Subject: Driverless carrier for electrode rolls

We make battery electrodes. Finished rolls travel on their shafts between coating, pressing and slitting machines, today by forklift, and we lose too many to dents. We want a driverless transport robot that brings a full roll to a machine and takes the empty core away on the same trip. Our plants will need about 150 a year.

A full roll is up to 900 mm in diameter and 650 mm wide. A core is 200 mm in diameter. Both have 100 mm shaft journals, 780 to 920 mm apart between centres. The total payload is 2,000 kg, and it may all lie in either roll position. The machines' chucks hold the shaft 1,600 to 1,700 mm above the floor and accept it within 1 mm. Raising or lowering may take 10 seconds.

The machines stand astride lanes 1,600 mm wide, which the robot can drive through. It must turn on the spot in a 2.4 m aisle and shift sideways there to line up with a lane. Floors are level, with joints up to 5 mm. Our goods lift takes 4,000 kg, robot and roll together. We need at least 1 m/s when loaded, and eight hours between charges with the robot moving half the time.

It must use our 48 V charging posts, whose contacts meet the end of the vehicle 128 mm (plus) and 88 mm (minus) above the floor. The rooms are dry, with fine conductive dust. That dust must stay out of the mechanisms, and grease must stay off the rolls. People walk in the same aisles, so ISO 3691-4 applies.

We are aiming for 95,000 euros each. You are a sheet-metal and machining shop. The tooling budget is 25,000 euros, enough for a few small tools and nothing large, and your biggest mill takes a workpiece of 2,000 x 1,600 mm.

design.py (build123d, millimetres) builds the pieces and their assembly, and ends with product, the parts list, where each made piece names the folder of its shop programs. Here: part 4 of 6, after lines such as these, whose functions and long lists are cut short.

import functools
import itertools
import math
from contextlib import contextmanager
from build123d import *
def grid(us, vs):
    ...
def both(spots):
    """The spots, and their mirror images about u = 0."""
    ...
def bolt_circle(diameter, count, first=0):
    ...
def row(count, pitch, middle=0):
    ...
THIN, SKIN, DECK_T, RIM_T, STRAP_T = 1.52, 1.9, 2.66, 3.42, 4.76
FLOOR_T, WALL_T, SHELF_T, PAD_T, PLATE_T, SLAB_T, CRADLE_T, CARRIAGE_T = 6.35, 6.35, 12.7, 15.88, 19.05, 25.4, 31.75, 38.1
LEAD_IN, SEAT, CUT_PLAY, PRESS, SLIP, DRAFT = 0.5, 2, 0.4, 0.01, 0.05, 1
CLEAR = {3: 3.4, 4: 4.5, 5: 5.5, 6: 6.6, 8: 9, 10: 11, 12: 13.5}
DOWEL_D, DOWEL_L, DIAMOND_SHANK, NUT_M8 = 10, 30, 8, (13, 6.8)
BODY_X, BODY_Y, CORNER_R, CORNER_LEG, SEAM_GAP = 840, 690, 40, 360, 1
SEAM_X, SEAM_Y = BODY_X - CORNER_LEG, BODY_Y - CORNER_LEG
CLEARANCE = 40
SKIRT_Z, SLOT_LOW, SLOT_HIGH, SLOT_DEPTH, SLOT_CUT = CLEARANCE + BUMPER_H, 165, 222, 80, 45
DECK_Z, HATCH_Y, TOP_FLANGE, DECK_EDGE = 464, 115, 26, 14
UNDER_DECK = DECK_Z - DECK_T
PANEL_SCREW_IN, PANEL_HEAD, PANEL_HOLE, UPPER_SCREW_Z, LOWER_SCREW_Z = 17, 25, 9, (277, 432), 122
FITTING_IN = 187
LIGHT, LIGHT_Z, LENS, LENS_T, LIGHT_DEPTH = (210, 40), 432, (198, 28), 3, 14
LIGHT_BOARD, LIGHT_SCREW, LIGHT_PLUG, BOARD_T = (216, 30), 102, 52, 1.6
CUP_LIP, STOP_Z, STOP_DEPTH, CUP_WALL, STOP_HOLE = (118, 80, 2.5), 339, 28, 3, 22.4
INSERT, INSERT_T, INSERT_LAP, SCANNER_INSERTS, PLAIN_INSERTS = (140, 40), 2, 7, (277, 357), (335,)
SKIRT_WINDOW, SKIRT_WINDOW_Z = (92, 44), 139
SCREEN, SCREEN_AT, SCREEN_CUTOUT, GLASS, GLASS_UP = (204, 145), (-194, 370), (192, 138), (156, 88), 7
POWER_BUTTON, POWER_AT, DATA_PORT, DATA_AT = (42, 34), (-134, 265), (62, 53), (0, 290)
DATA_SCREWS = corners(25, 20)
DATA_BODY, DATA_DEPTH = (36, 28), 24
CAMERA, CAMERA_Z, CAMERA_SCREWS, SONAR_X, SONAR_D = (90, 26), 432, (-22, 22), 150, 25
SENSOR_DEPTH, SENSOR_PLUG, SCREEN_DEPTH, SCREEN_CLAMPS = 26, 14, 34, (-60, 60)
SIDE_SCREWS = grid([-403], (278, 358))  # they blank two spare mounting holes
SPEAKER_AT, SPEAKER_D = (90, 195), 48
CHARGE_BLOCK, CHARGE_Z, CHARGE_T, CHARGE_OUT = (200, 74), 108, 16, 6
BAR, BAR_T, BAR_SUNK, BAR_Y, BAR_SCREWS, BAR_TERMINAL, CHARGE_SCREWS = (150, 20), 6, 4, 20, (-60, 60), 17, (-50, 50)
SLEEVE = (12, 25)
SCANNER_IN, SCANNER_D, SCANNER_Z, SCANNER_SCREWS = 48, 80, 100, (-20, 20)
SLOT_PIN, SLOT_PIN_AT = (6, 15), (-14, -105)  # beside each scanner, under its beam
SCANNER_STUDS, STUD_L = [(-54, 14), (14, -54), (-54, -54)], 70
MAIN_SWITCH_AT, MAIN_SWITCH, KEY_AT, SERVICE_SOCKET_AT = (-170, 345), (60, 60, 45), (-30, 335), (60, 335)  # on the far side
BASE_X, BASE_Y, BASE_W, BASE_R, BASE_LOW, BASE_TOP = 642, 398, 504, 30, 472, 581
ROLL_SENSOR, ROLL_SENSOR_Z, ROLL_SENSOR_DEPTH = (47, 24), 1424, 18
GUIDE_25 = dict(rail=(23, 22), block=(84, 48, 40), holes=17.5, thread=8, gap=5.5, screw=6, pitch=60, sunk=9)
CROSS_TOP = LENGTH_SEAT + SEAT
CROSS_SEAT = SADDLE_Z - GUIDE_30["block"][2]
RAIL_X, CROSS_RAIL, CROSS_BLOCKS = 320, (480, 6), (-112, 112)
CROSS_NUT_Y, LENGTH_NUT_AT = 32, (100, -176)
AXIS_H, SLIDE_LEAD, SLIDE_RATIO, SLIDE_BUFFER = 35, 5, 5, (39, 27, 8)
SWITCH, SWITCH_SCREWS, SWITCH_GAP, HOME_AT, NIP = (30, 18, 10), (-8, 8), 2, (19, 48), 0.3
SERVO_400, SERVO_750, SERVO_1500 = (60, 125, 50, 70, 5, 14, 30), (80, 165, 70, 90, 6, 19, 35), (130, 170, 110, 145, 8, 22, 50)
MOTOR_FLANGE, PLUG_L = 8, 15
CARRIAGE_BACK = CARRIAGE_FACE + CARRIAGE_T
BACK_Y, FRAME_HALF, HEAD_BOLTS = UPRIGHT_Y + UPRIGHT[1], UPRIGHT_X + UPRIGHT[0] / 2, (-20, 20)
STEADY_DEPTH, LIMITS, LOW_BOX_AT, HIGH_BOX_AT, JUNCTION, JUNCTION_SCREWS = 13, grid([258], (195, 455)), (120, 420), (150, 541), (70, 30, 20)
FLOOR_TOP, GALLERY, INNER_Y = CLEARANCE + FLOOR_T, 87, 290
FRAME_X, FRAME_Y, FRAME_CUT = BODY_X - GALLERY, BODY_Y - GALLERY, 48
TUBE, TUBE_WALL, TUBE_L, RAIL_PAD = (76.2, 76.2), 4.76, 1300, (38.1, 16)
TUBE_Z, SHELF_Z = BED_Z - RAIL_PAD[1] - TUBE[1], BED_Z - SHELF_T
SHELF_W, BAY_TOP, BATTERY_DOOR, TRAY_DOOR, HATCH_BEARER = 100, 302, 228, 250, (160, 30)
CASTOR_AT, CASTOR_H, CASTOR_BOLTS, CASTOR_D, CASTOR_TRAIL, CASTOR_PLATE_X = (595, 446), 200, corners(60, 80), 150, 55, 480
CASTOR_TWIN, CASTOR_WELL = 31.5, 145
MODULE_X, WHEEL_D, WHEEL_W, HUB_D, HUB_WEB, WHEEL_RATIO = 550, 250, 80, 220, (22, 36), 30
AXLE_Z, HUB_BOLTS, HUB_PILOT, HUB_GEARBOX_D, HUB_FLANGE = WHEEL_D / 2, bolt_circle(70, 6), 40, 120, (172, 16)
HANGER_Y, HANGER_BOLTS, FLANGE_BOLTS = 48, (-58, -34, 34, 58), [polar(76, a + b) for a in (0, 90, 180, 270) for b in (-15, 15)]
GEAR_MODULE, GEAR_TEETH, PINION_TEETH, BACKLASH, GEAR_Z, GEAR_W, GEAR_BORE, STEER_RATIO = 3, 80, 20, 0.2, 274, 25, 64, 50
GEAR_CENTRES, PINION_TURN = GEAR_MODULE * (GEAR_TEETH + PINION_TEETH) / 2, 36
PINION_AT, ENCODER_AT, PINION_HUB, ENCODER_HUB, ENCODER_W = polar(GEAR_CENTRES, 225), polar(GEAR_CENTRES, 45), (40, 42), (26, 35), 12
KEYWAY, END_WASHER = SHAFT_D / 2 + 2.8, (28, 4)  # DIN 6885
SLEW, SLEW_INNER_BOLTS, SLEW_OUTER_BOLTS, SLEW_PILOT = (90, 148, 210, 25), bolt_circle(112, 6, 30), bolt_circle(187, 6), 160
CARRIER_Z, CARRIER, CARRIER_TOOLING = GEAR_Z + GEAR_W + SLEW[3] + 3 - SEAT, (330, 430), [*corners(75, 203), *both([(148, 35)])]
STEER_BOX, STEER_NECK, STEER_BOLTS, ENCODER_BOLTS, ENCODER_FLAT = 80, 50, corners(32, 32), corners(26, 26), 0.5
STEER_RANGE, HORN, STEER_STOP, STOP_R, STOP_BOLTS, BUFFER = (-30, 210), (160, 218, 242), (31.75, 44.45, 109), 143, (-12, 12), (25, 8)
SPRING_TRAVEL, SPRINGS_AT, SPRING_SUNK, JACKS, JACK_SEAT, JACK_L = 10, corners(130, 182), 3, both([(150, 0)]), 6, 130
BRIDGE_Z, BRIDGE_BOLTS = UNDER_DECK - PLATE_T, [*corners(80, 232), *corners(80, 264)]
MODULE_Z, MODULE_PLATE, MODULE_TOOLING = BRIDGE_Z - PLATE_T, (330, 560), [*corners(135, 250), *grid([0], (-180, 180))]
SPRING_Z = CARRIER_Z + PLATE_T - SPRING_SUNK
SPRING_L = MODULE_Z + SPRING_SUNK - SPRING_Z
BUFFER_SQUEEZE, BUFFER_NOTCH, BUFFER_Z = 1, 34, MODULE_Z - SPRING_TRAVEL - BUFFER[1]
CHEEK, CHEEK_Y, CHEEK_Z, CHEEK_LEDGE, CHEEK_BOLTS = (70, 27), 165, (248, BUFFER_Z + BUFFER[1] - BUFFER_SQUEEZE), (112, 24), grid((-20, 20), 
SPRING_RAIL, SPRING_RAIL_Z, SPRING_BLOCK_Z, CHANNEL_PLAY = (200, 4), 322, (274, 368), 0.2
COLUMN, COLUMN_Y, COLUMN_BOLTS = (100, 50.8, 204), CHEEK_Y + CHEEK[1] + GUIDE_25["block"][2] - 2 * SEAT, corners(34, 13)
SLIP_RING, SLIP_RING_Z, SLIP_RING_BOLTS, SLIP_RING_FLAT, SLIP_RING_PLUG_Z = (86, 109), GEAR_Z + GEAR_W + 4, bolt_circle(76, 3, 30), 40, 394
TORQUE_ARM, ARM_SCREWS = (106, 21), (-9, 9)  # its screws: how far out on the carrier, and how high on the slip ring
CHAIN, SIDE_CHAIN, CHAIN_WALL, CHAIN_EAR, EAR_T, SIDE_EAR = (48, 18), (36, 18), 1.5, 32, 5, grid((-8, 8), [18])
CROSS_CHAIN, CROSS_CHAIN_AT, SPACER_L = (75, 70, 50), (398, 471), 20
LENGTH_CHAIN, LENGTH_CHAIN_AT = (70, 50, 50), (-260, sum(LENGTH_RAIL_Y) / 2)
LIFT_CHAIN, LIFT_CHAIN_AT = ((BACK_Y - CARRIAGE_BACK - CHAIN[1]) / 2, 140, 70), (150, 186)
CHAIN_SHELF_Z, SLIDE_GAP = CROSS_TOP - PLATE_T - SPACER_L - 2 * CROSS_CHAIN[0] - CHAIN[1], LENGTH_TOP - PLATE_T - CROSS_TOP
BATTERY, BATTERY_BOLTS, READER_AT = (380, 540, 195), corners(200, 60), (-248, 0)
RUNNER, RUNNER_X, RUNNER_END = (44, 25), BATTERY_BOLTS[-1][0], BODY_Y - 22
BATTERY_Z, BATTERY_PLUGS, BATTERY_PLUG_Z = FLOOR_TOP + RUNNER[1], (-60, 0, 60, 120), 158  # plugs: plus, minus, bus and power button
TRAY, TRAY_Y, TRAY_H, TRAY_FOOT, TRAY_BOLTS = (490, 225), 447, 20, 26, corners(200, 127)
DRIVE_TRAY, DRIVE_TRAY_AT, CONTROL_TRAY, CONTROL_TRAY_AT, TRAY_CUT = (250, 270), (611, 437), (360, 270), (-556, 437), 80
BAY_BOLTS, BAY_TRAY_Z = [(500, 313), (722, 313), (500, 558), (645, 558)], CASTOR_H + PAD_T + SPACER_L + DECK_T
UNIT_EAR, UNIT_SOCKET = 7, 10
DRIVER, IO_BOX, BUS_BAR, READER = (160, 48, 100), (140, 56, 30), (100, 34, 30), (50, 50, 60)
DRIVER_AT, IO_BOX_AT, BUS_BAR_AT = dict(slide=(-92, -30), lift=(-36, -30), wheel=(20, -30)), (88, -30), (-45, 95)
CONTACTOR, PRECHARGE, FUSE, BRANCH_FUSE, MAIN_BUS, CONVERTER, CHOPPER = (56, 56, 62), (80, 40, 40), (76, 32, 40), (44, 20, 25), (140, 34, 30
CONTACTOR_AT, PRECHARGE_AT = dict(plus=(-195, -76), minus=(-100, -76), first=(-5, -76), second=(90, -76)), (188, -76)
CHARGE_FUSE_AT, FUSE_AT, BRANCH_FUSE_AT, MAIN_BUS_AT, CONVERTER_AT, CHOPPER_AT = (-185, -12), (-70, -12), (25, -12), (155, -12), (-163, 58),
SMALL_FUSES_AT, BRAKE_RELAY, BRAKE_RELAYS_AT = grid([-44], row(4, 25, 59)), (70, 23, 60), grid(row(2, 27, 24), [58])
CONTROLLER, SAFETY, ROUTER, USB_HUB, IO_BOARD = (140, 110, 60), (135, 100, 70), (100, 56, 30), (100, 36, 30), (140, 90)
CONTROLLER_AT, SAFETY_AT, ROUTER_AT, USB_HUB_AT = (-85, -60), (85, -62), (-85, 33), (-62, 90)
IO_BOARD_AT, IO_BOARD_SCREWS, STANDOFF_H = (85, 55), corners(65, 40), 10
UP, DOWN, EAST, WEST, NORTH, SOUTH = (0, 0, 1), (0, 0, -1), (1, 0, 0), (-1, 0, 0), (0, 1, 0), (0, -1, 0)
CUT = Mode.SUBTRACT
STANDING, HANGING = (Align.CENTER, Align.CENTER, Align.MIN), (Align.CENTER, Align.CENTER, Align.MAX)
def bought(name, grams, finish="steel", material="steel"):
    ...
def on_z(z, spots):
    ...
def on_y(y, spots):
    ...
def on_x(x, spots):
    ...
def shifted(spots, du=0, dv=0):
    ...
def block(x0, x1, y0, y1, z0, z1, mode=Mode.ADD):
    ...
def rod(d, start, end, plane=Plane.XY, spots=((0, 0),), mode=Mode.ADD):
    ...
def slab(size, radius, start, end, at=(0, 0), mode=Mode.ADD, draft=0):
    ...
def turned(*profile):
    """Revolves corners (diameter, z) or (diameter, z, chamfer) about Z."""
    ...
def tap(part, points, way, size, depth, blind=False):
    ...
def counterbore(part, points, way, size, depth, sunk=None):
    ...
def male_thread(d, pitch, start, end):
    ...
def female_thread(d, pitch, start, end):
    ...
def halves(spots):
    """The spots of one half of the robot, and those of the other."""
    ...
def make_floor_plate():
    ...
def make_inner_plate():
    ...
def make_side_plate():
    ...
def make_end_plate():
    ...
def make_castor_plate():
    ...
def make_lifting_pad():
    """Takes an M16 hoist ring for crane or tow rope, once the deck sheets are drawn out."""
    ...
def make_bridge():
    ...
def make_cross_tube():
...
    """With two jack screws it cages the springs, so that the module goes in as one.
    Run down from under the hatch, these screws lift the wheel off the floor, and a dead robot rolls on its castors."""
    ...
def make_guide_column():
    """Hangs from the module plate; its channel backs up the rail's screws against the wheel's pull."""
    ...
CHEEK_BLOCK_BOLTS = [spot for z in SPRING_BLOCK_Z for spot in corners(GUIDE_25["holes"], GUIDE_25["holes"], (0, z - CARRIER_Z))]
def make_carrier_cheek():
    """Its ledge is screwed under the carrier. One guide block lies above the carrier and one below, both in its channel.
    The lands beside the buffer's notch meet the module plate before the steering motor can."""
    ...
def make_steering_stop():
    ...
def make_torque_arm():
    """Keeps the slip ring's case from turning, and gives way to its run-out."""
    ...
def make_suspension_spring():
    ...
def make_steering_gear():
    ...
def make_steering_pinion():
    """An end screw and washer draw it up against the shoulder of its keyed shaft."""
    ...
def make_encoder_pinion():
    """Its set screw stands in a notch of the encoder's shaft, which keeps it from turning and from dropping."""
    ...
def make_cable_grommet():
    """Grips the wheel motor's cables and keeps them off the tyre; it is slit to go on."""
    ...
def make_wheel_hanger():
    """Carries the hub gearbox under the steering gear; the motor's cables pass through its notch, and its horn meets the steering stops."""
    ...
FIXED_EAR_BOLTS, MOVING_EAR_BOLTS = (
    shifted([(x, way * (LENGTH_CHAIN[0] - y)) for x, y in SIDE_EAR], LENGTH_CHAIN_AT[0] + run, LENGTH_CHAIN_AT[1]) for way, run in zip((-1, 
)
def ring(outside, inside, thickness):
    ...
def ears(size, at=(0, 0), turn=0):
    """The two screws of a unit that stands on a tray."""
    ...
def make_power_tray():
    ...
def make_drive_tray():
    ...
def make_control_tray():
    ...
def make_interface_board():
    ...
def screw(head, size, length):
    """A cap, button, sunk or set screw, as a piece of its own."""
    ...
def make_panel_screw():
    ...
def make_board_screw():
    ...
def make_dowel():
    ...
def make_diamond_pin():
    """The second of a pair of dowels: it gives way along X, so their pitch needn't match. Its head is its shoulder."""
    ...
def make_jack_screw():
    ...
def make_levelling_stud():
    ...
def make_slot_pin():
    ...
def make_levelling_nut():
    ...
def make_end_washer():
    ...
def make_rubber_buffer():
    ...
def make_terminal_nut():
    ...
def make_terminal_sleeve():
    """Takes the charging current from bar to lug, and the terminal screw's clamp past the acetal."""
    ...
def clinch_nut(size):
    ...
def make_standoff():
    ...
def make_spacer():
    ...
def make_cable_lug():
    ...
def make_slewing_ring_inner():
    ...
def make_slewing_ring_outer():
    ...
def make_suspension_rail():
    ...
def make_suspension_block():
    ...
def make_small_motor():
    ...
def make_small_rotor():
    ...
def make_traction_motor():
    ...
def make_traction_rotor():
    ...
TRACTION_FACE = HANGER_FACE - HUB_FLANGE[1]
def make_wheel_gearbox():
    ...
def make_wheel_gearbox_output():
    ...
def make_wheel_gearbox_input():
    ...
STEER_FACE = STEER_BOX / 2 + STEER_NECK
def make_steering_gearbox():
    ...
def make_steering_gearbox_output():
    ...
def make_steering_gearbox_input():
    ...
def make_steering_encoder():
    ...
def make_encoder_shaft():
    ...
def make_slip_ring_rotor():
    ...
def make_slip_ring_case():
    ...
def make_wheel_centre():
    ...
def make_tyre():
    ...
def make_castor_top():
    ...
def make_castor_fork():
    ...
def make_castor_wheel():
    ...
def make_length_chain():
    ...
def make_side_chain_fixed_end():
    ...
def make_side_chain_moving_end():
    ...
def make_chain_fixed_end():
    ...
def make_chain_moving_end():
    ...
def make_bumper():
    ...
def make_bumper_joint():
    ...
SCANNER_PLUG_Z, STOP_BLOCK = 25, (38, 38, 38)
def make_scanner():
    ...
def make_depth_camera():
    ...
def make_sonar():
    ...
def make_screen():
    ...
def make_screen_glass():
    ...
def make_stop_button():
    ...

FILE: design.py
@bought("emergency stop legend plate 60", 4, "#d8c020 plastic", "PC")
def make_stop_legend():
    return ring(60, STOP_HOLE, 1)


def contact_block():
    with BuildPart() as part:
        rod(30, 0, -12)
        slab(STOP_BLOCK[:2], 3, -12, -STOP_BLOCK[2])
        rod(22, 0, -12, mode=CUT)
        female_thread(22, 1, (0, 0, 0), (0, 0, -12))
    return part.part


@bought("contact block 2 NC 24 V with mounting ring M22", 40, "#202020 plastic", "PA6")
def make_stop_contacts():
    return contact_block()


@bought("contact block 2 NO 60 V with mounting ring M22", 40, "#202020 plastic", "PA6")
def make_power_contacts():
    return contact_block()


@bought("flush rectangular push button 22 mm, bezel 42 x 34", 20, "#222222 plastic", "PA6")
def make_power_button():
    """A long press switches the battery on or off; a short one resets the stop circuit."""
    with BuildPart() as part:
        slab(POWER_BUTTON, 2, 0, INSERT_T)
        rod(22, 0, -13)
        male_thread(22, 1, (0, 0, 0), (0, 0, -13))
    return part.part


@bought("flush key switch 22 mm, spring return", 30, "chrome", "zinc")
def make_release_key():
    """While it is held, the wheels' brakes are open and the drivers' torque is off."""
    with BuildPart() as part:
        turned((0, -13), (22, -13), (22, 0), (30, 0), (30, 3, 1), (0, 3))
        block(-1, 1, -5, 5, -5, 3, CUT)
        male_thread(22, 1, (0, 0, 0), (0, 0, -13))
    return part.part


MAIN_SWITCH_UNIT = "battery main switch 200 A 80 V DC, 22 mm mounting, handle for a padlock"


@bought(MAIN_SWITCH_UNIT, 50, "#d8202a plastic", "PA6")
def make_main_switch_handle():
    with BuildPart() as part:
        turned((0, -14), (22, -14), (22, 0), (56, 0), (56, 8, 1), (0, 8))
        slab((12, 54), 4, 8, 26)
        rod(8, -6, 6, Plane.YZ, [(17, 18)], CUT)
        male_thread(22, 1, (0, 0, 0), (0, 0, -14))
    return part.part


@bought(MAIN_SWITCH_UNIT, 300, "#202020 plastic", "PA6")
def make_main_switch():
    with BuildPart() as part:
        slab(MAIN_SWITCH[:2], 5, 0, -MAIN_SWITCH[2])
        rod(22, 0, -12, mode=CUT)
        female_thread(22, 1, (0, 0, 0), (0, 0, -12))
    return part.part


@bought("touch-safe charging socket 60 V 50 A with flap and two NC pilot contacts, panel mount", 90, "#222222 plastic", "PA6")
def make_service_socket():
    """A hand charger reaches the battery here, ahead of the main switch, and wakes one that has cut off. Its plug opens the pilot contacts."""
    with BuildPart() as part:
        slab(DATA_PORT, 2, 0, INSERT_T)
        slab((42, 32), 3, INSERT_T, 6)
        slab(DATA_BODY, 3, 0, -DATA_DEPTH)
        rod(CLEAR[3], 0, INSERT_T, spots=DATA_SCREWS, mode=CUT)
    return part.part


@bought("infrared data link 24 V 2 W, panel mount", 70, "#222222 plastic", "PC")
def make_data_link():
    """Tells a machine when to open and shut its chucks."""
    with BuildPart() as part:
        slab(DATA_PORT, 2, 0, INSERT_T)
        slab(DATA_BODY, 3, 0, -DATA_DEPTH)
        rod(CLEAR[3], 0, INSERT_T, spots=DATA_SCREWS, mode=CUT)
    return part.part


@bought("voice alarm 24 V 3 W with built-in amplifier, switched inputs and adhesive ring", 45, "#202020 plastic", "ABS")
def make_speaker():
    with BuildPart() as part:
        turned((0, -6), (SPEAKER_D - 8, 0), (SPEAKER_D, 0), (SPEAKER_D, -6), (28, -12), (28, -22), (0, -22))
    return part.part


@bought("self-adhesive Wi-Fi antenna", 8, "#202020 plastic", "ABS")
def make_antenna():
    with BuildPart() as part:
        slab((100, 20), 3, 0, -6)
    return part.part


@bought("photoelectric roll sensor 24 V", 30, "#b0203a plastic", "PC")
def make_roll_sensor():
    with BuildPart() as part:
        slab(ROLL_SENSOR, 4.5, 1, -ROLL_SENSOR_DEPTH)
        tap(part, [(0, 0, -ROLL_SENSOR_DEPTH)], DOWN, 4, 9)
    return part.part


@bought("flat photoelectric sensor 24 V", 6, "#080808 plastic", "PC")
def make_edge_sensor():
    with BuildPart() as part:
        slab((27, 14), 2, 0, 4.5)
        counterbore(part, [(0, 0, 4.5)], UP, 3, 4.5, 1.5)
    return part.part


@bought("inductive limit switch 24 V", 15, "#d8a020 plastic", "PBT-GF30")
def make_limit_switch():
    with BuildPart() as part:
        slab(SWITCH[:2], 2, 0, SWITCH[2])
        rod(7, -SWITCH[0] / 2, -SWITCH[0] / 2 - 6, Plane.YZ, [(0, SWITCH[2] / 2)])
        counterbore(part, on_z(SWITCH[2], grid(SWITCH_SCREWS, [0])), UP, 3, SWITCH[2])
    return part.part


def sensor_box(d, across):
    """Two M8 sockets at +X, an M12 below, and these sockets at -X."""
    length, width, height = JUNCTION
    with BuildPart() as part:
        slab((length, width), 3, 0, height)
        rod(10, 0, length / 2 + 12, Plane.YZ, grid((-7, 7), [7]))
        rod(d, 0, -length / 2 - 12, Plane.YZ, grid(across, [7]))
        rod(12, 0, width / 2 + 12, Plane.XZ, [(0, 7)])
        rod(CLEAR[4], 0, height, spots=grid(JUNCTION_SCREWS, [0]), mode=CUT)
    return part.part


@bought("sensor junction box 24 V, four M8 sockets to one 8-pole M12 trunk", 70, "#d8a020 plastic", "PBT-GF30")
def make_junction_box():
    return sensor_box(10, (-7, 7))


@bought("CANopen input node 24 V, six inputs: two M8 sockets and an 8-pole M12 socket for four; 5-pole M12 for bus and supply", 90, "#d8a020 plastic", "PBT-GF30")
def make_tower_node():
    return sensor_box(12, [0])


@bought("LiFePO4 battery 51.2 V 150 Ah with protection, thermistors, CAN, remote on / off and two handles", 78000, "#2d4f7c paint")
def make_battery():
    length, width, height = BATTERY
    with BuildPart() as part:
        slab((length, width), 6, 0, height)
        slab((2 * BATTERY_BOLTS[-1][0] + 22, width), 6, 0, 4)
        rod(26, width / 2, width / 2 + PLUG_L, Plane.XZ, grid(BATTERY_PLUGS, [BATTERY_PLUG_Z]))
        for side in (-1, 1):
            rod(14, side * width / 2, side * (width / 2 + 52), Plane.XZ, both([(110, 100)]))
            rod(12, -110, 110, Plane.YZ, [(side * (width / 2 + 44), 100)])
        rod(CLEAR[6], 0, 4, spots=BATTERY_BOLTS, mode=CUT)
    return part.part


def unit(size, sockets, fins=False):
    """A housing with two ears, and keyed plugs on its top."""
    length, width, height = size
    with BuildPart() as part:
        slab((length, width), 3, 0, height)
        slab((length + 4 * UNIT_EAR, 16), 3, 0, 3)
        rod(CLEAR[4], 0, 3, spots=ears(size), mode=CUT)
        with Locations(*on_z(height, sockets)):
            Box(12, 12, UNIT_SOCKET, align=STANDING)
        if fins:
            with Locations(*[(x, width / 2, height / 2) for x in row(int(length // 12) - 1, 12)]):
                Box(7, 12, height, mode=CUT)
    return part.part


SOCKETS = dict(
    driver=grid(row(7, 21), (-11, 11)), io_box=grid(row(7, 19), (-14, 14)), bus_bar=grid(row(5, 19), (-8, 8)), main_bus=grid(row(7, 19), (-8, 8)),
    contactor=[(-17, 0), (17, 0), (0, 18), (0, -18)], precharge=grid(row(3, 25), [0]), chopper=grid((-20, 20, 55), [0]), fuse=grid((-26, 26), [0]),
    branch=grid((-12, 12), [0]), converter=grid(row(4, 30), (-16, 16)), controller=grid(row(5, 26), (-20, 20)), safety=grid(row(7, 19), row(4, 22)),
    router=grid(row(4, 22), (-12, 12)), usb_hub=grid(row(6, 16), [0]), reader=[(0, 0)], relay=grid(row(4, 17), [0]),
)


@bought("two-axis servo driver 48 V, 100 A and 30 A peak, CANopen, 24 V logic, brake outputs with a supply of their own, safe torque off", 1400, "#2a2a2a paint", "aluminium")
def make_wheel_driver():
    return unit(DRIVER, SOCKETS["driver"], fins=True)


@bought("servo driver 48 V, 60 A peak with current limit and stall trip, CANopen, 24 V logic, brake output with a supply of its own, safe torque off", 1100, "#2a2a2a paint", "aluminium")
def make_lift_driver():
    return unit(DRIVER, SOCKETS["driver"], fins=True)


@bought("two-axis servo driver 48 V, 2 x 30 A peak with current limit and stall trip, CANopen, 24 V logic, brake outputs with a supply of their own, safe torque off", 1100, "#2a2a2a paint", "aluminium")
def make_slide_driver():
    return unit(DRIVER, SOCKETS["driver"], fins=True)


@bought("CANopen I/O box 24 V, ten M12 ports, bus and supply in and out", 380, "#d8a020 plastic", "PBT-GF30")
def make_signal_box():
    return unit(IO_BOX, SOCKETS["io_box"])


@bought("industrial USB 3 hub, 24 V in, four 5 V ports", 180, "#2a2a2a paint", "aluminium")
def make_camera_hub():
    return unit(USB_HUB, SOCKETS["usb_hub"])


@bought("two-pole busbar block 250 A with cover", 400, "grey plastic", "PA6")
def make_busbar_block():
    return unit(MAIN_BUS, SOCKETS["main_bus"])


@bought("precharge module 80 V: relay with 24 V coil, and resistor 10 ohm 50 W", 180, "aluminium", "aluminium")
def make_precharge_module():
    return unit(PRECHARGE, SOCKETS["precharge"])


@bought("braking chopper 60 V 60 A with resistor 1 ohm, 5 kJ a stop; NC contact of its thermal switch and transistor monitor", 1100, "aluminium", "aluminium")
def make_braking_chopper():
    return unit(CHOPPER, SOCKETS["chopper"], fins=True)


@bought("two-pole distribution block 125 A with MIDI fuses 80, 30 and 30 A", 250, "grey plastic", "PA6")
def make_distribution_block():
    return unit(BUS_BAR, SOCKETS["bus_bar"])


@bought("DC contactor 200 A, coil 24 V 4 W, with mirror contact", 420, "#202020 plastic", "PA6")
def make_contactor():
    return unit(CONTACTOR, SOCKETS["contactor"])


@bought("fuse 15 A 80 V DC in holder", 30, "#202020 plastic", "PA6")
def make_branch_fuse():
    return unit(BRANCH_FUSE, SOCKETS["branch"])


@bought("fuse 50 A 80 V DC in holder", 30, "#202020 plastic", "PA6")
def make_service_fuse():
    return unit(BRANCH_FUSE, SOCKETS["branch"])


@bought("fuse 30 A 80 V DC in holder", 30, "#202020 plastic", "PA6")
def make_chopper_fuse():
    return unit(BRANCH_FUSE, SOCKETS["branch"])


@bought("fuse 10 A 80 V DC in holder", 30, "#202020 plastic", "PA6")
def make_precharge_fuse():
    return unit(BRANCH_FUSE, SOCKETS["branch"])


@bought("safety relay module 24 V 6 A, two force-guided contacts in series, with feedback contact", 170, "#e0c020 plastic", "PC")
def make_brake_relay():
    return unit(BRAKE_RELAY, SOCKETS["relay"])


@bought("fuse 125 A 80 V DC in holder", 150, "#202020 plastic", "PA6")
def make_main_fuse():
    return unit(FUSE, SOCKETS["fuse"])


@bought("fuse 80 A 80 V DC in holder", 150, "#202020 plastic", "PA6")
def make_charge_fuse():
    return unit(FUSE, SOCKETS["fuse"])


@bought("DC/DC converter 48 V to 24 V 350 W, six fused outputs", 900, "aluminium", "aluminium")
def make_converter():
    return unit(CONVERTER, SOCKETS["converter"], fins=True)


@bought("navigation computer 24 V 30 W with inertial unit and three CAN ports", 1200, "#2a2a2a paint", "aluminium")
def make_controller():
    return unit(CONTROLLER, SOCKETS["controller"], fins=True)


@bought("modular safety controller 24 V 10 W, two channels, timed outputs, safe motion modules for four encoders", 1000, "#e0c020 plastic", "PC")
def make_safety_controller():
    return unit(SAFETY, SOCKETS["safety"])


@bought("Wi-Fi router 24 V 5 W with four-port switch", 250, "#2a2a2a paint", "aluminium")
def make_router():
    return unit(ROUTER, SOCKETS["router"])


@bought("floor code camera 24 V 4 W", 220, "#2a2a2a paint", "aluminium")
def make_code_reader():
    return unit(READER, SOCKETS["reader"])


# What stands on each tray: piece, size, place and turn
POWER_UNITS = [
    *[(make_contactor, CONTACTOR, at) for at in CONTACTOR_AT.values()], (make_precharge_module, PRECHARGE, PRECHARGE_AT), (make_charge_fuse, FUSE, CHARGE_FUSE_AT),
    (make_main_fuse, FUSE, FUSE_AT), (make_branch_fuse, BRANCH_FUSE, BRANCH_FUSE_AT), (make_busbar_block, MAIN_BUS, MAIN_BUS_AT),
    (make_converter, CONVERTER, CONVERTER_AT), (make_braking_chopper, CHOPPER, CHOPPER_AT), *[(make_brake_relay, BRAKE_RELAY, at, 90) for at in BRAKE_RELAYS_AT],
    *[(make, BRANCH_FUSE, at) for make, at in zip((make_precharge_fuse, make_precharge_fuse, make_chopper_fuse, make_service_fuse), SMALL_FUSES_AT)],
]
DRIVE_UNITS = [
    (make_distribution_block, BUS_BAR, BUS_BAR_AT), (make_signal_box, IO_BOX, IO_BOX_AT, 90),
    *[(make, DRIVER, at, 90) for make, at in zip((make_slide_driver, make_lift_driver, make_wheel_driver), DRIVER_AT.values())],
]
CONTROL_UNITS = [(make_controller, CONTROLLER, CONTROLLER_AT), (make_safety_controller, SAFETY, SAFETY_AT), (make_router, ROUTER, ROUTER_AT), (make_camera_hub, USB_HUB, USB_HUB_AT)]


# ---------------------------------------------------------------- Assembly helpers
# Places, ways and moves are given in the frame of the enclosing "within". Moves lead from a piece's place outward.

HERE = Location()
parts, bodies, order = {}, {"frame": []}, []
joins, joints, stops, couples, drives, springs, slings, cables, tools = ([] for _ in range(9))
now = dict(frame=HERE, body="frame", steps=order)


def located(place):
    return place.location if isinstance(place, Plane) else place


@contextmanager
def within(place=HERE, body=None, steps=None):
    before = dict(now)
    now.update(frame=now["frame"] * located(place), body=body or now["body"], steps=now["steps"] if steps is None else steps)
    yield
    now.update(before)


def both_halves():
    """The far side with the rear end, then the near side with the front end."""
    for side, end, turn in (("far", "rear", 0), ("near", "front", 180)):
        with within(Rot(0, 0, turn)):
            yield side, end


def point(spot):
    return [round(v, 3) + 0 for v in (now["frame"] * Pos(*spot)).position]


def heading(way):
    return [round(v, 4) + 0 for v in (Location((0, 0, 0), now["frame"].orientation) * Pos(*way)).position]


def times(way, length):
    return tuple(length * v for v in way)


def lay(make, place=HERE, body=None, **joined):
    """Enters one copy, with what it is welded, glued, pressed or clamped to, and gives its name."""
    places = parts.setdefault(make.title, (make, []))[1]
    places.append(now["frame"] * located(place))
    copy = f"{make.title}-{len(places)}"
    bodies.setdefault(body or now["body"], []).append(copy)
    for kind, others in joined.items():
        joins.extend([copy, other, kind] for other in ([others] if isinstance(others, str) else others))
    return copy


def step(copies, *moves):
    entry = {"put": list(copies)}
    if len(moves) > 1:
        entry["path"] = [heading(move) for move in moves]
    elif moves:
        entry.update({"from": heading(Vector(moves[0]).normalized()), "travel": round(Vector(moves[0]).length, 1)})
    now["steps"].append(entry)
    return copies


def put(make, place=HERE, *moves, body=None, **joined):
    """Puts one piece; a sheet gets its clinch nuts on the bench first."""
    make()
    seats = [feature for feature in make.features if "nut" in feature]
    if seats and moves:
        with aside("nutted sheet", *moves):
            return put(make, place, body=body, **joined)
    copy = step([lay(make, place, body, **joined)], *moves)[0]
    with within(place, body):
        for seat in seats:
            back = -Vector(seat["way"])
            step([lay(clinch_nut(seat["nut"]), Plane(Vector(spot) + back * seat["depth"], z_dir=back), press=copy) for spot in seat["points"]], times(back, 8))
    return copy


@contextmanager
def aside(name, *moves):
    """What is built on a bench and then goes in as one."""
    steps = []
    with within(steps=steps):
        yield
    name = f"{name} {1 + sum(entry.get('group', '').startswith(name) for entry in order)}"
    order.append({"group": name, "steps": steps})
    step(["@" + name], *moves)


def fasten(make, length, spots, way=UP, *moves):
    return step([lay(make, Plane(spot, z_dir=way)) for spot in spots], times(way, length + 5), *moves)


def screws(head, size, length, spots, way=UP, *moves):
    """The spots are where the heads bear."""
    return fasten(screw(head, size, length), length, spots, way, *moves)

def sunk_caps(size, length, spots, way=UP, *moves, sunk=None):
    """Cap screws in counterbores that begin at the spots."""
    seats = [Vector(spot) - Vector(way) * (sunk or size + 0.5) for spot in spots]
    return fasten(screw("cap", size, length), length + size, seats, way, *moves)


def joint(name, kind, on, at=(0, 0, 0), axis=UP, **more):
    """Moves the body of the same name."""
    joints.append({"name": name, "type": kind, "on": on, "moves": name, "at": point(at), "axis": heading(axis), **more})
    return name


def follow(follower, driver, ratio, between, **more):
    couples.append({"follows": follower, "drive": driver, "ratio": ratio, "between": list(between), **more})


def bearing(inner, outer, z, shaft, move):
    rings = [lay(inner, Pos(0, 0, z), shaft[0], press=shaft[1]), lay(outer, Pos(0, 0, z))]
    return step(rings, move)


def servo(motor, rotor, sizes, face, rotor_body, hub, length, *moves):
    """Slides a motor's shaft into a gearbox's clamp hub and screws it on; the face's Z is the way its shaft points."""
    with within(face):
        pair = step([lay(motor), lay(rotor, body=rotor_body, clamp=hub)], (0, 0, -sizes[6] - 5))
        screws("cap", sizes[4], length, on_z(-MOTOR_FLANGE, bolt_circle(sizes[3], 4, 45)), DOWN, *moves)
    return pair


# ---------------------------------------------------------------- Assembly of the chassis

SIDE_FACE, END_FACE = Plane((0, BODY_Y, 0), x_dir=WEST, z_dir=NORTH), Plane((BODY_X, 0, 0), x_dir=NORTH, z_dir=EAST)
SCANNER_CORNER, PLAIN_CORNER = Pos(BODY_X, BODY_Y), Location((-BODY_X, BODY_Y, 0), (0, 0, 90))
ACROSS, ABOUT, LOWERED = Rot(0, 0, 90), Rot(0, 0, 180), (0, 0, 500)
ON_POWER_TRAY, ON_DRIVE_TRAY, ON_CONTROL_TRAY = Pos(0, TRAY_Y, FLOOR_TOP + TRAY_H), Pos(*DRIVE_TRAY_AT, BAY_TRAY_Z), Pos(*CONTROL_TRAY_AT, BAY_TRAY_Z)


def weld_frame():
    """Gives the rims."""
    floor = put(make_floor_plate, Pos(0, 0, CLEARANCE))
    for x in (-RUNNER_X, RUNNER_X):
        put(make_battery_runner, Pos(x, 0, FLOOR_TOP), LOWERED, weld=floor)
    inner = [put(make_inner_plate, Pos(0, INNER_Y), LOWERED, weld=floor) for _ in both_halves()]
    outer = [put(make_side_plate, Pos(0, FRAME_Y), LOWERED, weld=floor) for _ in both_halves()]
    rims = [put(make_rim, HERE, LOWERED, weld=floor) for _ in both_halves()]
    for k, _ in enumerate(both_halves()):
        end = put(make_end_plate, Pos(FRAME_X, 0), LOWERED, weld=[floor, *inner])
        put(make_castor_plate, Pos(*CASTOR_AT, CASTOR_H), LOWERED, weld=[end, inner[k], outer[k]])
        put(make_castor_plate, Pos(CASTOR_AT[0], -CASTOR_AT[1], CASTOR_H + PAD_T) * Rot(180, 0, 0), LOWERED, weld=[end, inner[1 - k], outer[1 - k]])
        for way, side_plate in ((1, outer[k]), (-1, outer[1 - k])):
            put(make_lifting_pad, Pos(FRAME_X - WALL_T, way * (FRAME_Y - WALL_T), UNDER_DECK) * Rot(0, 0, 45 * way - 45), LOWERED, weld=[end, side_plate])
        put(make_bridge, Pos(MODULE_X, 0, BRIDGE_Z), LOWERED, weld=[end, *inner])
        tube = put(make_cross_tube, Pos(RAIL_X, 0, TUBE_Z + TUBE[1] / 2), LOWERED, weld=inner + outer)
        put(make_rail_pad, Pos(RAIL_X, 0, TUBE_Z + TUBE[1]) * ACROSS, LOWERED, weld=tube)
        put(make_drive_shelf, Pos(0, BASE_Y, SHELF_Z), LOWERED, weld=[inner[k], outer[k]])
        put(make_hatch_bearer, Pos(HATCH_BEARER[0], 0, UNDER_DECK), LOWERED, weld=inner)
        put(make_chain_shelf, Pos(*CROSS_CHAIN_AT, CHAIN_SHELF_Z), LOWERED, weld=[inner[k], outer[k]])
        if k:
            put(make_charge_post, located(END_FACE) * Pos(0, CHARGE_Z, CHARGE_OUT - CHARGE_T), LOWERED, weld=floor)
        for face, seam, plate in ((SIDE_FACE, SEAM_X, outer[k]), (END_FACE, SEAM_Y, end)):
            with within(face):
                step([lay(make_seam_strap, Pos(way * seam, 0), weld=plate) for way in (-1, 1)], (0, 0, 120))
    return rims


def fit_castor(name, x, y):
    """Gives its two wheels, which roll apart as it swivels."""
    swivel, wheels = f"{name} swivel", []
    with within(Pos(x, y, CASTOR_H)):
        joint(swivel, "hinge", "frame")
        fork = [lay(make_castor_top), lay(make_castor_fork, body=swivel)]
        for k, across in enumerate((-CASTOR_TWIN, CASTOR_TWIN), 1):
            axle = (-CASTOR_TRAIL, across, CASTOR_D / 2 - CASTOR_H)
            wheel = joint(f"{name} castor {k}", "hinge", swivel, axle, NORTH)
            wheels.append([wheel, lay(make_castor_wheel, Plane(axle, z_dir=NORTH), wheel)])
        step(fork + [copy for _, copy in wheels], (0, 0, -CASTOR_H))
        screws("cap", 12, 25, on_z(-12, CASTOR_BOLTS), DOWN)
    return wheels


def fit_guide(make, guide, holes, length, block_, places, body):
    """Screws a rail down, and runs its blocks on from its +X end."""
    put(make, HERE, (0, 0, 3), (holes[0] + 50, 0, 0))
    screws("cap", guide["screw"], length, on_z(guide["rail"][1] - guide["sunk"], grid(row(holes[1], guide["pitch"]), [0])), UP, (0, 0, 20), (holes[0] + 50, 0, 0))
    for x in places:
        put(block_, Pos(x, 0), (holes[0] / 2 - x + guide["block"][0], 0, 0), body=body)


def fit_suspension_guide(carrier):
    """Column, rail, blocks and cheek go on to the carrier as one. Gives the cheek's buffer."""
    with aside("suspension guide", (0, 120, 0)):
        put(make_guide_column, Pos(0, COLUMN_Y, MODULE_Z))
        with within(Plane((0, COLUMN_Y + SEAT, SPRING_RAIL_Z), x_dir=UP, z_dir=SOUTH)):
            fit_guide(make_suspension_rail, GUIDE_25, SPRING_RAIL, 25, make_suspension_block, [z - SPRING_RAIL_Z for z in SPRING_BLOCK_Z], carrier)
        with within(Pos(0, CHEEK_Y, CARRIER_Z), carrier):
            cheek = put(make_carrier_cheek, HERE, (0, -30, 0))
            sunk_caps(6, 25, on_y(0, CHEEK_BLOCK_BOLTS), SOUTH)
            buffer = put(make_rubber_buffer, Pos(0, BUFFER[0] / 2, BUFFER_Z - CARRIER_Z), (0, 0, 30), glue=cheek)
    with within(body=carrier):
        sunk_caps(10, 30, on_z(CARRIER_Z + PLATE_T, CHEEK_BOLTS))
    return buffer


def fit_drive_module(end):
    carrier, steering, wheel, pinion_, encoder = (f"{end} {name}" for name in ("suspension", "steering", "wheel", "pinion", "encoder"))
    wheel_rotor, steering_rotor, top, over_slip_ring = f"{wheel} rotor", f"{steering} rotor", CARRIER_Z + PLATE_T, (0, 0, 2 * SLIP_RING[1])
    with within(Pos(MODULE_X, 0)):
        joint(carrier, "slide", "frame", (0, 0, CARRIER_Z), range=[-SPRING_TRAVEL, SPRING_TRAVEL])
        joint(steering, "hinge", carrier, (0, 0, GEAR_Z), range=list(STEER_RANGE))
        joint(wheel, "hinge", steering, (0, 0, AXLE_Z), NORTH)
        joint(wheel_rotor, "hinge", steering, (0, 0, AXLE_Z), NORTH)
        joint(pinion_, "hinge", carrier, (*PINION_AT, GEAR_Z))
        joint(steering_rotor, "hinge", carrier, (*PINION_AT, top + STEER_BOX / 2), NORTH)
        joint(encoder, "hinge", carrier, (*ENCODER_AT, GEAR_Z))
        with aside("drive module", (0, 0, -UNDER_DECK)):
            with within(body=steering):
                with within(Plane((0, HANGER_Y + CRADLE_T, AXLE_Z), x_dir=WEST, z_dir=NORTH)):
                    hanger = put(make_wheel_hanger)
                    put(make_cable_grommet, Pos(0, GEAR_Z - AXLE_Z, -CRADLE_T), (0, 30, 0), glue=hanger)
                with within(Plane((0, 0, AXLE_Z), x_dir=EAST, z_dir=SOUTH)):
                    _, flange, hub = step([lay(make_wheel_gearbox), lay(make_wheel_gearbox_output, body=wheel), lay(make_wheel_gearbox_input, body=wheel_rotor)], (0, 0, -130))
                    screws("cap", 8, 30, on_z(TRACTION_FACE, FLANGE_BOLTS), DOWN)
                    traction = servo(make_traction_motor, make_traction_rotor, SERVO_1500, Pos(0, 0, TRACTION_FACE), wheel_rotor, hub, 20)
                    with within(body=wheel):
                        _, tyre = step([lay(make_wheel_centre), lay(make_tyre)], (0, 0, 90))
                        screws("cap", 10, 25, on_z(HUB_WEB[1], HUB_BOLTS))
                with aside("steering gear", (0, 0, 50)):
                    gear = put(make_steering_gear, Pos(0, 0, GEAR_Z))
                    step([lay(make_slip_ring_rotor, Pos(0, 0, SLIP_RING_Z)), lay(make_slip_ring_case, Pos(0, 0, SLIP_RING_Z), carrier)], (0, 0, 30))
                    screws("cap", 4, 35, on_z(GEAR_Z, SLIP_RING_BOLTS), DOWN)
                sunk_caps(12, 30, on_z(GEAR_Z + GEAR_W, grid(HANGER_BOLTS, [HANGER_Y + CRADLE_T / 2])))
                step([lay(make_slewing_ring_inner, Pos(0, 0, GEAR_Z + GEAR_W)), lay(make_slewing_ring_outer, Pos(0, 0, CARRIER_Z + SEAT), carrier)], over_slip_ring)
                sunk_caps(8, 30, on_z(GEAR_Z + GEAR_W + SLEW[3], SLEW_INNER_BOLTS))
            with within(body=carrier):
                with aside("carrier", over_slip_ring):
                    put(make_carrier_plate, Pos(0, 0, CARRIER_Z))
                    pad = Plane((0, STEER_STOP[1] / 2, sum(HORN[1:]) / 2 - CARRIER_Z), z_dir=NORTH)
                    ends = []
                    for place in STEER_STOPS:
                        with within(place):
                            ends.append(put(make_rubber_buffer, pad, (0, 20, 0), glue=put(make_steering_stop, HERE, (0, 0, -30))))
                    sunk_caps(10, 25, on_z(top, STEER_STOP_BOLTS))
                    with within(Pos(*PINION_AT, top)):
                        _, shaft, steering_hub = step([lay(make_steering_gearbox), lay(make_steering_gearbox_output, body=pinion_), lay(make_steering_gearbox_input, body=steering_rotor)], (0, 0, 80))
                        screws("cap", 6, 80, on_z(STEER_BOX - 12, STEER_BOLTS))
                    with within(Pos(*ENCODER_AT, top)):
                        step([lay(make_steering_encoder), lay(make_encoder_shaft, body=encoder)], (0, 0, 60))
                        screws("cap", 4, 12, on_z(5, ENCODER_BOLTS))
                    with within(Pos(*PINION_AT, GEAR_Z) * Rot(0, 0, PINION_TURN), pinion_):
                        driver = put(make_steering_pinion, HERE, (0, 0, -60))
                        put(make_end_washer, Pos(0, 0, -END_WASHER[1]), (0, 0, -20))
                        screws("cap", 6, 16, [(0, 0, -END_WASHER[1])], DOWN)
                    with within(Pos(*ENCODER_AT, GEAR_Z + GEAR_W - ENCODER_W) * Rot(0, 0, PINION_TURN + 180), encoder):
                        feeler = put(make_encoder_pinion, HERE, (0, 0, -60))
                        screws("set", 4, 8, [(ENCODER_FLAT - 4.99 - 8, 0, ENCODER_HUB[1] - 8)], WEST)
                sunk_caps(8, 25, on_z(top, SLEW_OUTER_BOLTS))
                put(make_torque_arm, Pos(0, 0, top), (80, 0, 0))
                screws("cap", 4, 8, on_x(SLIP_RING_FLAT + SKIN, grid(ARM_SCREWS, [top + TORQUE_ARM[1]])), EAST)
                screws("cap", 4, 10, on_z(top + SKIN, grid(TORQUE_ARM[:1], ARM_SCREWS)))
                face = Plane((PINION_AT[0], PINION_AT[1] + STEER_FACE, top + STEER_BOX / 2), x_dir=EAST, z_dir=SOUTH)
                motor = servo(make_small_motor, make_small_rotor, SERVO_400, face, steering_rotor, steering_hub, 16, (0, 0, -SERVO_400[1] - PLUG_L))
            for turn in (HERE, ABOUT):
                with within(turn):
                    buffer = fit_suspension_guide(carrier)
            coils = step([lay(make_suspension_spring, Pos(*at, SPRING_Z), carrier) for at in SPRINGS_AT], (0, 0, 80))
            lid = put(make_module_plate, Pos(0, 0, MODULE_Z), (0, 0, 50))
            with within(body=carrier):
                jacks = fasten(make_jack_screw, JACK_L, on_z(MODULE_Z + JACK_SEAT + SPRING_TRAVEL, JACKS))
            sunk_caps(12, 30, on_z(BRIDGE_Z, COLUMN_TOP_BOLTS))
        screws("cap", 12, 35, on_z(MODULE_Z, BRIDGE_BOLTS), DOWN, (0, 0, -MODULE_Z))
        springs.extend({"copy": coil, "from": [carrier, point((*at, SPRING_Z))], "to": ["frame", point((*at, SPRING_Z + SPRING_L))]} for coil, at in zip(coils, SPRINGS_AT))
    stops.extend({"joint": carrier, "at": way * SPRING_TRAVEL, "between": [other, lid]} for way, other in ((-1, jacks[0]), (1, buffer)))
    stops.extend({"joint": steering, "at": angle, "between": [hanger, other]} for angle, other in zip(STEER_RANGE, ends))
    follow(wheel_rotor, wheel, WHEEL_RATIO, (hub, flange), unit=True)
    follow(pinion_, steering, -GEAR_TEETH / PINION_TEETH, (driver, gear))
    follow(encoder, steering, -GEAR_TEETH / PINION_TEETH, (feeler, gear))
    follow(steering_rotor, pinion_, STEER_RATIO, (steering_hub, shaft), unit=True)
    drives.append({"joint": wheel, "by": traction, "rated": 135, "peak": 400, "speed": 550, "brake": True})
    drives.append({"joint": steering, "by": motor, "rated": 220, "peak": 500, "speed": 60, "brake": True})
    return [wheel, tyre]


def fit_unit(make, size, at, turn=0, move=(0, 0, 150)):
    put(make, Pos(*at) * Rot(0, 0, turn), move)
    screws("cap", 4, 8, on_z(3, ears(size, at, turn)))


def fit_bay_tray(make, place, units):
    """On spacers over a castor, where it is reached from above once the deck sheet is drawn out."""
    spots = [(math.copysign(x, place.position.X), y) for x, y in BAY_BOLTS]
    step([lay(make_spacer, Pos(*at, CASTOR_H + PAD_T)) for at in spots], (0, 0, 300))
    with within(place), aside("tray", (0, 0, 300)):
        plate = put(make)
        for unit_ in units:
            fit_unit(*unit_)
        if make is make_control_tray:
            holes, board = shifted(IO_BOARD_SCREWS, *IO_BOARD_AT), STANDOFF_H - DECK_T
            step([lay(make_standoff, Pos(*at, -DECK_T), press=plate) for at in holes], (0, 0, -35))
            put(make_interface_board, Pos(*IO_BOARD_AT, board), (0, 0, 50))
            screws("cap", 3, 8, on_z(board + BOARD_T, holes))
    screws("cap", 5, 30, on_z(BAY_TRAY_Z, spots))


def fit_electrics():
    """The near bay stays empty: it is the battery's way in and out."""
    with within(Pos(0, 0, FLOOR_TOP)):
        fit_unit(make_code_reader, READER, READER_AT, 90, LOWERED)
    with within(ON_POWER_TRAY):
        with aside("tray", (0, 0, 25), (0, 400, 0)):
            put(make_power_tray)
            for unit_ in POWER_UNITS:
                fit_unit(*unit_)
        screws("cap", 6, 8, on_z(SKIN - TRAY_H, TRAY_BOLTS), UP, (0, 0, 190), (0, 400, 0))
    fit_bay_tray(make_control_tray, ON_CONTROL_TRAY, CONTROL_UNITS)
    for _ in both_halves():
        fit_bay_tray(make_drive_tray, ON_DRIVE_TRAY, DRIVE_UNITS)
    with within(Pos(0, 0, BATTERY_Z)):
        put(make_battery, HERE, (0, -1050, 0))
        screws("cap", 6, 16, on_z(4, BATTERY_BOLTS))


def panel_screws(spots):
    fasten(make_panel_screw, 10, on_z(0, spots))


def fit_charge_block():
    with within(Pos(0, CHARGE_Z, CHARGE_OUT)):
        terminals, top, end = halves([(-BAR_TERMINAL, BAR_Y)]), BAR_T - BAR_SUNK, -BAR_SUNK - SLEEVE[1]
        with aside("charge block", (0, 0, 60)):
            put(make_charge_block)
            step([lay(make_charge_bar, turn * Pos(0, BAR_Y, top)) for turn in (HERE, ABOUT)], (0, 0, 20))
            screws("sunk", 5, 16, on_z(top, grid(BAR_SCREWS, (-BAR_Y, BAR_Y))))
            screws("sunk", 6, 40, on_z(top, terminals))
            step([lay(make_terminal_sleeve, Pos(*at, end)) for at in terminals], (0, 0, -40))
        sunk_caps(5, 16, on_z(0, grid(CHARGE_SCREWS, [0])))
        step([lay(make_cable_lug, Plane((*at, end), x_dir=WEST, z_dir=DOWN)) for at in terminals], (0, 0, -20), (0, 400, 0))
        step([lay(make_terminal_nut, Plane((*at, end - 2), z_dir=DOWN)) for at in terminals], (0, 0, -20), (0, 400, 0))


def fit_skirts(end):
    with within(SIDE_FACE):
        with aside("side skirt", (0, 0, 130)):
            skirt = put(make_side_skirt)
            put(make_skirt_window, Pos(0, SKIRT_WINDOW_Z), (0, 0, 20), glue=skirt)
            put(make_speaker, Pos(*SPEAKER_AT, -SLOT_DEPTH - SKIN), (0, 0, -20), glue=skirt)
        panel_screws(both([(SEAM_X - PANEL_SCREW_IN, LOWER_SCREW_Z)]))
    with within(END_FACE):
        if end == "front":
            fit_charge_block()
        put(make_front_skirt if end == "front" else make_rear_skirt, HERE, (0, 0, 130))
        panel_screws(both([(SEAM_Y - PANEL_SCREW_IN, LOWER_SCREW_Z)]))


def corner_screws(heights):
    seam = CORNER_LEG - PANEL_SCREW_IN - FITTING_IN
    for face, along in ((STOP_FACE, -seam), (INSERT_FACE, seam)):
        with within(face):
            panel_screws(grid([along], heights))


def fit_scanner_studs():
    """Each has a lock nut on the floor, and a pair of nuts that level the scanner."""
    step([lay(make_levelling_stud, Pos(*at, CLEARANCE + STUD_L)) for at in SCANNER_STUDS], (0, 0, STUD_L))
    for z in (FLOOR_TOP, SCANNER_Z - STRAP_T - NUT_M8[1], SCANNER_Z):
        step([lay(make_levelling_nut, Pos(*at, z)) for at in SCANNER_STUDS], (0, 0, STUD_L))


def fit_scanner():
    with within(Pos(0, 0, SCANNER_Z)), aside("scanner", (150, 150, 0)):
        put(make_scanner_bracket)
        put(make_scanner, HERE, (0, 0, 30))
        screws("cap", 5, 12, on_z(-STRAP_T, grid(SCANNER_SCREWS, [0])), DOWN)


def fit_lower_corner(floor):
    with aside("lower corner", (200, 200, 0)):
        ledge_ = put(floor, Pos(0, 0, SLOT_LOW - SKIN), (0, 0, 30), weld=put(make_corner_skirt))
        if floor is make_scanner_ledge:
            put(make_slot_pin, Pos(*SLOT_PIN_AT, SLOT_LOW - SKIN), (0, 0, -20), press=ledge_)
    corner_screws([LOWER_SCREW_Z])


def fit_light(skin):
    with within(Pos(0, LIGHT_Z)):
        with aside("light", (0, 0, -3), (0, -8, 0), (0, 0, -40)):
            housing = put(make_light_housing, glue=skin)
            put(make_light_lens, HERE, (0, 0, 10), glue=housing)
            put(make_light_board, Pos(0, 0, -LIGHT_DEPTH - BOARD_T), (0, 0, -10))
            fasten(make_board_screw, 10, on_z(-LIGHT_DEPTH - BOARD_T, both([(LIGHT_SCREW, 0)])), DOWN)


def clamp_cup(contacts):
    put(make_cup_clamp, HERE, (0, 0, -50))
    put(contacts, Pos(0, 0, -CUP_BACK - SKIN), (0, 0, -20))


def fit_upper_corner(make, inserts, aerial):
    with aside("upper corner", (200, 200, 0)):
        skin = put(make)
        roof = put(make_corner_ledge, Pos(0, 0, SLOT_HIGH), (0, 0, -30), weld=skin)
        put(make_corner_wall, Pos(0, 0, SLOT_LOW + SEAM_GAP / 2), (0, 0, -30), weld=roof)
        put(make_corner_top, Pos(0, 0, UNDER_DECK), (0, 0, 30), weld=skin)
        with within(STOP_FACE):
            fit_light(skin)
            with within(Pos(0, STOP_Z)):
                put(make_stop_cup, HERE, (0, 0, 50))
                put(make_stop_legend, Pos(0, 0, -STOP_DEPTH), (0, 0, 40))
                put(make_stop_button, Pos(0, 0, 1 - STOP_DEPTH), (0, 0, 50))
                clamp_cup(make_stop_contacts)
        with within(INSERT_FACE):
            fit_light(skin)
            windows = step([lay(make_antenna_window, Pos(0, z), glue=skin) for z in inserts], (0, 0, 20))
            if aerial:
                put(make_antenna, Pos(0, inserts[-1]), (0, 0, -20), glue=windows[-1])
    corner_screws(UPPER_SCREW_Z)


def fit_upper_panel(make, face, half):
    with within(face):
        with aside("upper panel", (0, 0, 130)):
            panel = put(make)
            with within(Pos(0, CAMERA_Z)):
                put(make_sensor_bracket, HERE, (0, 0, -80), weld=panel)
                step([lay(make_depth_camera), lay(make_sonar, Pos(SONAR_X, 0))], (0, 0, 40))
                screws("cap", 4, 8, on_z(-SENSOR_DEPTH - SKIN, grid((*CAMERA_SCREWS, SONAR_X), [0])), DOWN)
            if make is make_upper_side_panel:
                screws("button", 4, 6, on_z(0, SIDE_SCREWS))
            if make is make_service_panel:
                with within(Pos(*MAIN_SWITCH_AT)):
                    put(make_stop_cup, HERE, (0, 0, 50))
                    put(make_main_switch_handle, Pos(0, 0, -STOP_DEPTH), (0, 0, 50))
                    clamp_cup(make_main_switch)
                step([lay(make_release_key, Pos(*KEY_AT)), lay(make_service_socket, Pos(*SERVICE_SOCKET_AT))], (0, 0, 30))
                put(make_power_contacts, Pos(*KEY_AT, -SKIN), (0, 0, -20))
                screws("button", 3, 6, on_z(INSERT_T, shifted(DATA_SCREWS, *SERVICE_SOCKET_AT)))
            if make is make_upper_front_panel:
                with within(Pos(*SCREEN_AT)):
                    screen = lay(make_screen)
                    step([screen, lay(make_screen_glass, glue=screen)], (0, 0, 50))
                    step([lay(make_screen_clamp, Pos(x, 0)) for x in SCREEN_CLAMPS], (0, 0, -50))
                    screws("cap", 4, 8, on_z(-SCREEN_DEPTH - SKIN, grid(SCREEN_CLAMPS, [0])), DOWN)
                step([lay(make_power_button, Pos(*POWER_AT)), lay(make_data_link, Pos(*DATA_AT))], (0, 0, 30))
                put(make_power_contacts, Pos(*POWER_AT, -SKIN), (0, 0, -20))
                screws("button", 3, 6, on_z(INSERT_T, shifted(DATA_SCREWS, *DATA_AT)))
        panel_screws(both(grid([half - PANEL_SCREW_IN], UPPER_SCREW_Z)))

def fit_panels(rims):
    on_scanner = SCANNER_CORNER * Pos(-SCANNER_IN, -SCANNER_IN)
    for k, (side, end) in enumerate(both_halves()):
        with within(on_scanner):
            fit_scanner_studs()
        fit_skirts(end)
        put(make_bumper, Pos(0, 0, CLEARANCE), (0, 0, -50), glue=rims[k])
        put(make_bumper_joint, Pos(0, BODY_Y - SKIN, CLEARANCE), (0, 30, 0), glue=rims)
    for side, end in both_halves():
        with within(SCANNER_CORNER):
            fit_upper_corner(make_scanner_corner, SCANNER_INSERTS, side == "far")
        with within(PLAIN_CORNER):
            fit_upper_corner(make_plain_corner, PLAIN_INSERTS, side == "far")
        fit_upper_panel(make_service_panel if side == "far" else make_upper_side_panel, SIDE_FACE, SEAM_X)
        fit_upper_panel(make_upper_front_panel if end == "front" else make_upper_rear_panel, END_FACE, SEAM_Y)
        with within(on_scanner):
            fit_scanner()
        for corner, floor in ((SCANNER_CORNER, make_scanner_ledge), (PLAIN_CORNER, make_corner_ledge)):
            with within(corner):
                fit_lower_corner(floor)
    put(make_deck_hatch, Pos(0, 0, UNDER_DECK), (0, 0, 50))
    screws("button", 4, 8, on_z(DECK_Z, HATCH_SCREWS))
    for _ in both_halves():
        put(make_deck_insert, Pos(0, 0, UNDER_DECK), (0, 0, 50))
        screws("button", 4, 8, on_z(DECK_Z, INSERT_SCREWS))


def fit_deck_sheet():
    put(make_deck_sheet, Pos(0, 0, UNDER_DECK), (0, BODY_Y, 0))
    screws("button", 4, 8, on_z(DECK_Z, DECK_SCREWS))
    screws("button", 6, 10, on_z(DECK_Z, DECK_CORNER_SCREWS))


# ---------------------------------------------------------------- Assembly of the slides

CROSS_DRIVE = Plane((0, BASE_Y + CROSS_NUT_Y, CROSS_SEAT + AXIS_H), x_dir=WEST, z_dir=NORTH)
LENGTH_DRIVE = Plane((LENGTH_NUT_AT[0], BASE_Y + LENGTH_NUT_AT[1], CROSS_TOP + AXIS_H), x_dir=NORTH, z_dir=EAST)
CROSS_LOOP = Pos(*CROSS_CHAIN_AT, CHAIN_SHELF_Z + CHAIN[1] / 2 + CROSS_CHAIN[0]) * ACROSS
LENGTH_LOOP = Plane((LENGTH_CHAIN_AT[0], BASE_Y + LENGTH_CHAIN_AT[1], CROSS_TOP + SLIDE_GAP / 2), x_dir=WEST, z_dir=NORTH)
LIFT_LOOP = Plane((LIFT_CHAIN_AT[0], (BACK_Y + CARRIAGE_BACK) / 2, LIFT_CHAIN_AT[1]), x_dir=DOWN, z_dir=SOUTH)
HOME_SWITCH = Plane((HOME_AT[1], -AXIS_H, HOME_AT[0]), x_dir=UP, z_dir=NORTH)


def fit_switch(place):
    with within(place):
        put(make_limit_switch, HERE, (0, 0, 120))
        sunk_caps(3, 12, on_z(SWITCH[2], grid(SWITCH_SCREWS, [0])))


def fit_chain(make, place, sizes, moving):
    """Screws one end down; the other is screwed to the moving body later."""
    with within(place):
        out, fixed, free = sizes[0] + CHAIN[1] / 2, *sizes[1:]
        ends = [lay(make_chain_fixed_end, Pos(-fixed, 0, -out)), lay(make_chain_moving_end, Pos(-free, 0, out) * Rot(180, 0, 0), moving)]
        chain = step([lay(make), *ends], (0, 0, 160))[0]
        screws("cap", 5, 10, on_z(EAR_T - out, grid([-fixed], (-CHAIN_EAR, CHAIN_EAR))), UP, (0, 0, 150))
    slings.append([chain, now["body"], moving])


def fit_length_chain(moving):
    """Runs on its side between the slide plates, where there is room for its bend."""
    (radius, fixed, free), (x, y, _) = LENGTH_CHAIN, LENGTH_LOOP.origin
    ends = [lay(make_side_chain_fixed_end, Pos(x + fixed, y - radius, CROSS_TOP)), lay(make_side_chain_moving_end, Pos(x + free, y + radius, CROSS_TOP + SLIDE_GAP) * Rot(180, 0, 0), moving)]
    chain = step([lay(make_length_chain, LENGTH_LOOP), *ends], (0, 0, 60))[0]
    screws("cap", 5, 12, on_z(CROSS_TOP + EAR_T, shifted(FIXED_EAR_BOLTS, 0, BASE_Y)))
    slings.append([chain, now["body"], moving])


def fit_dowels(plate, places):
    """A round pin and a diamond pin, pressed in along their Z."""
    for make, place in zip((make_dowel, make_diamond_pin), places):
        with within(place):
            put(make, HERE, (0, 0, DOWEL_L), press=plate)


def fit_pinned_plate(make, place, pins, move):
    """The pins are pressed in on the bench, where an anvil backs the plate."""
    with aside("pinned plate", move):
        plate = put(make, place)
        fit_dowels(plate, pins)
    return plate
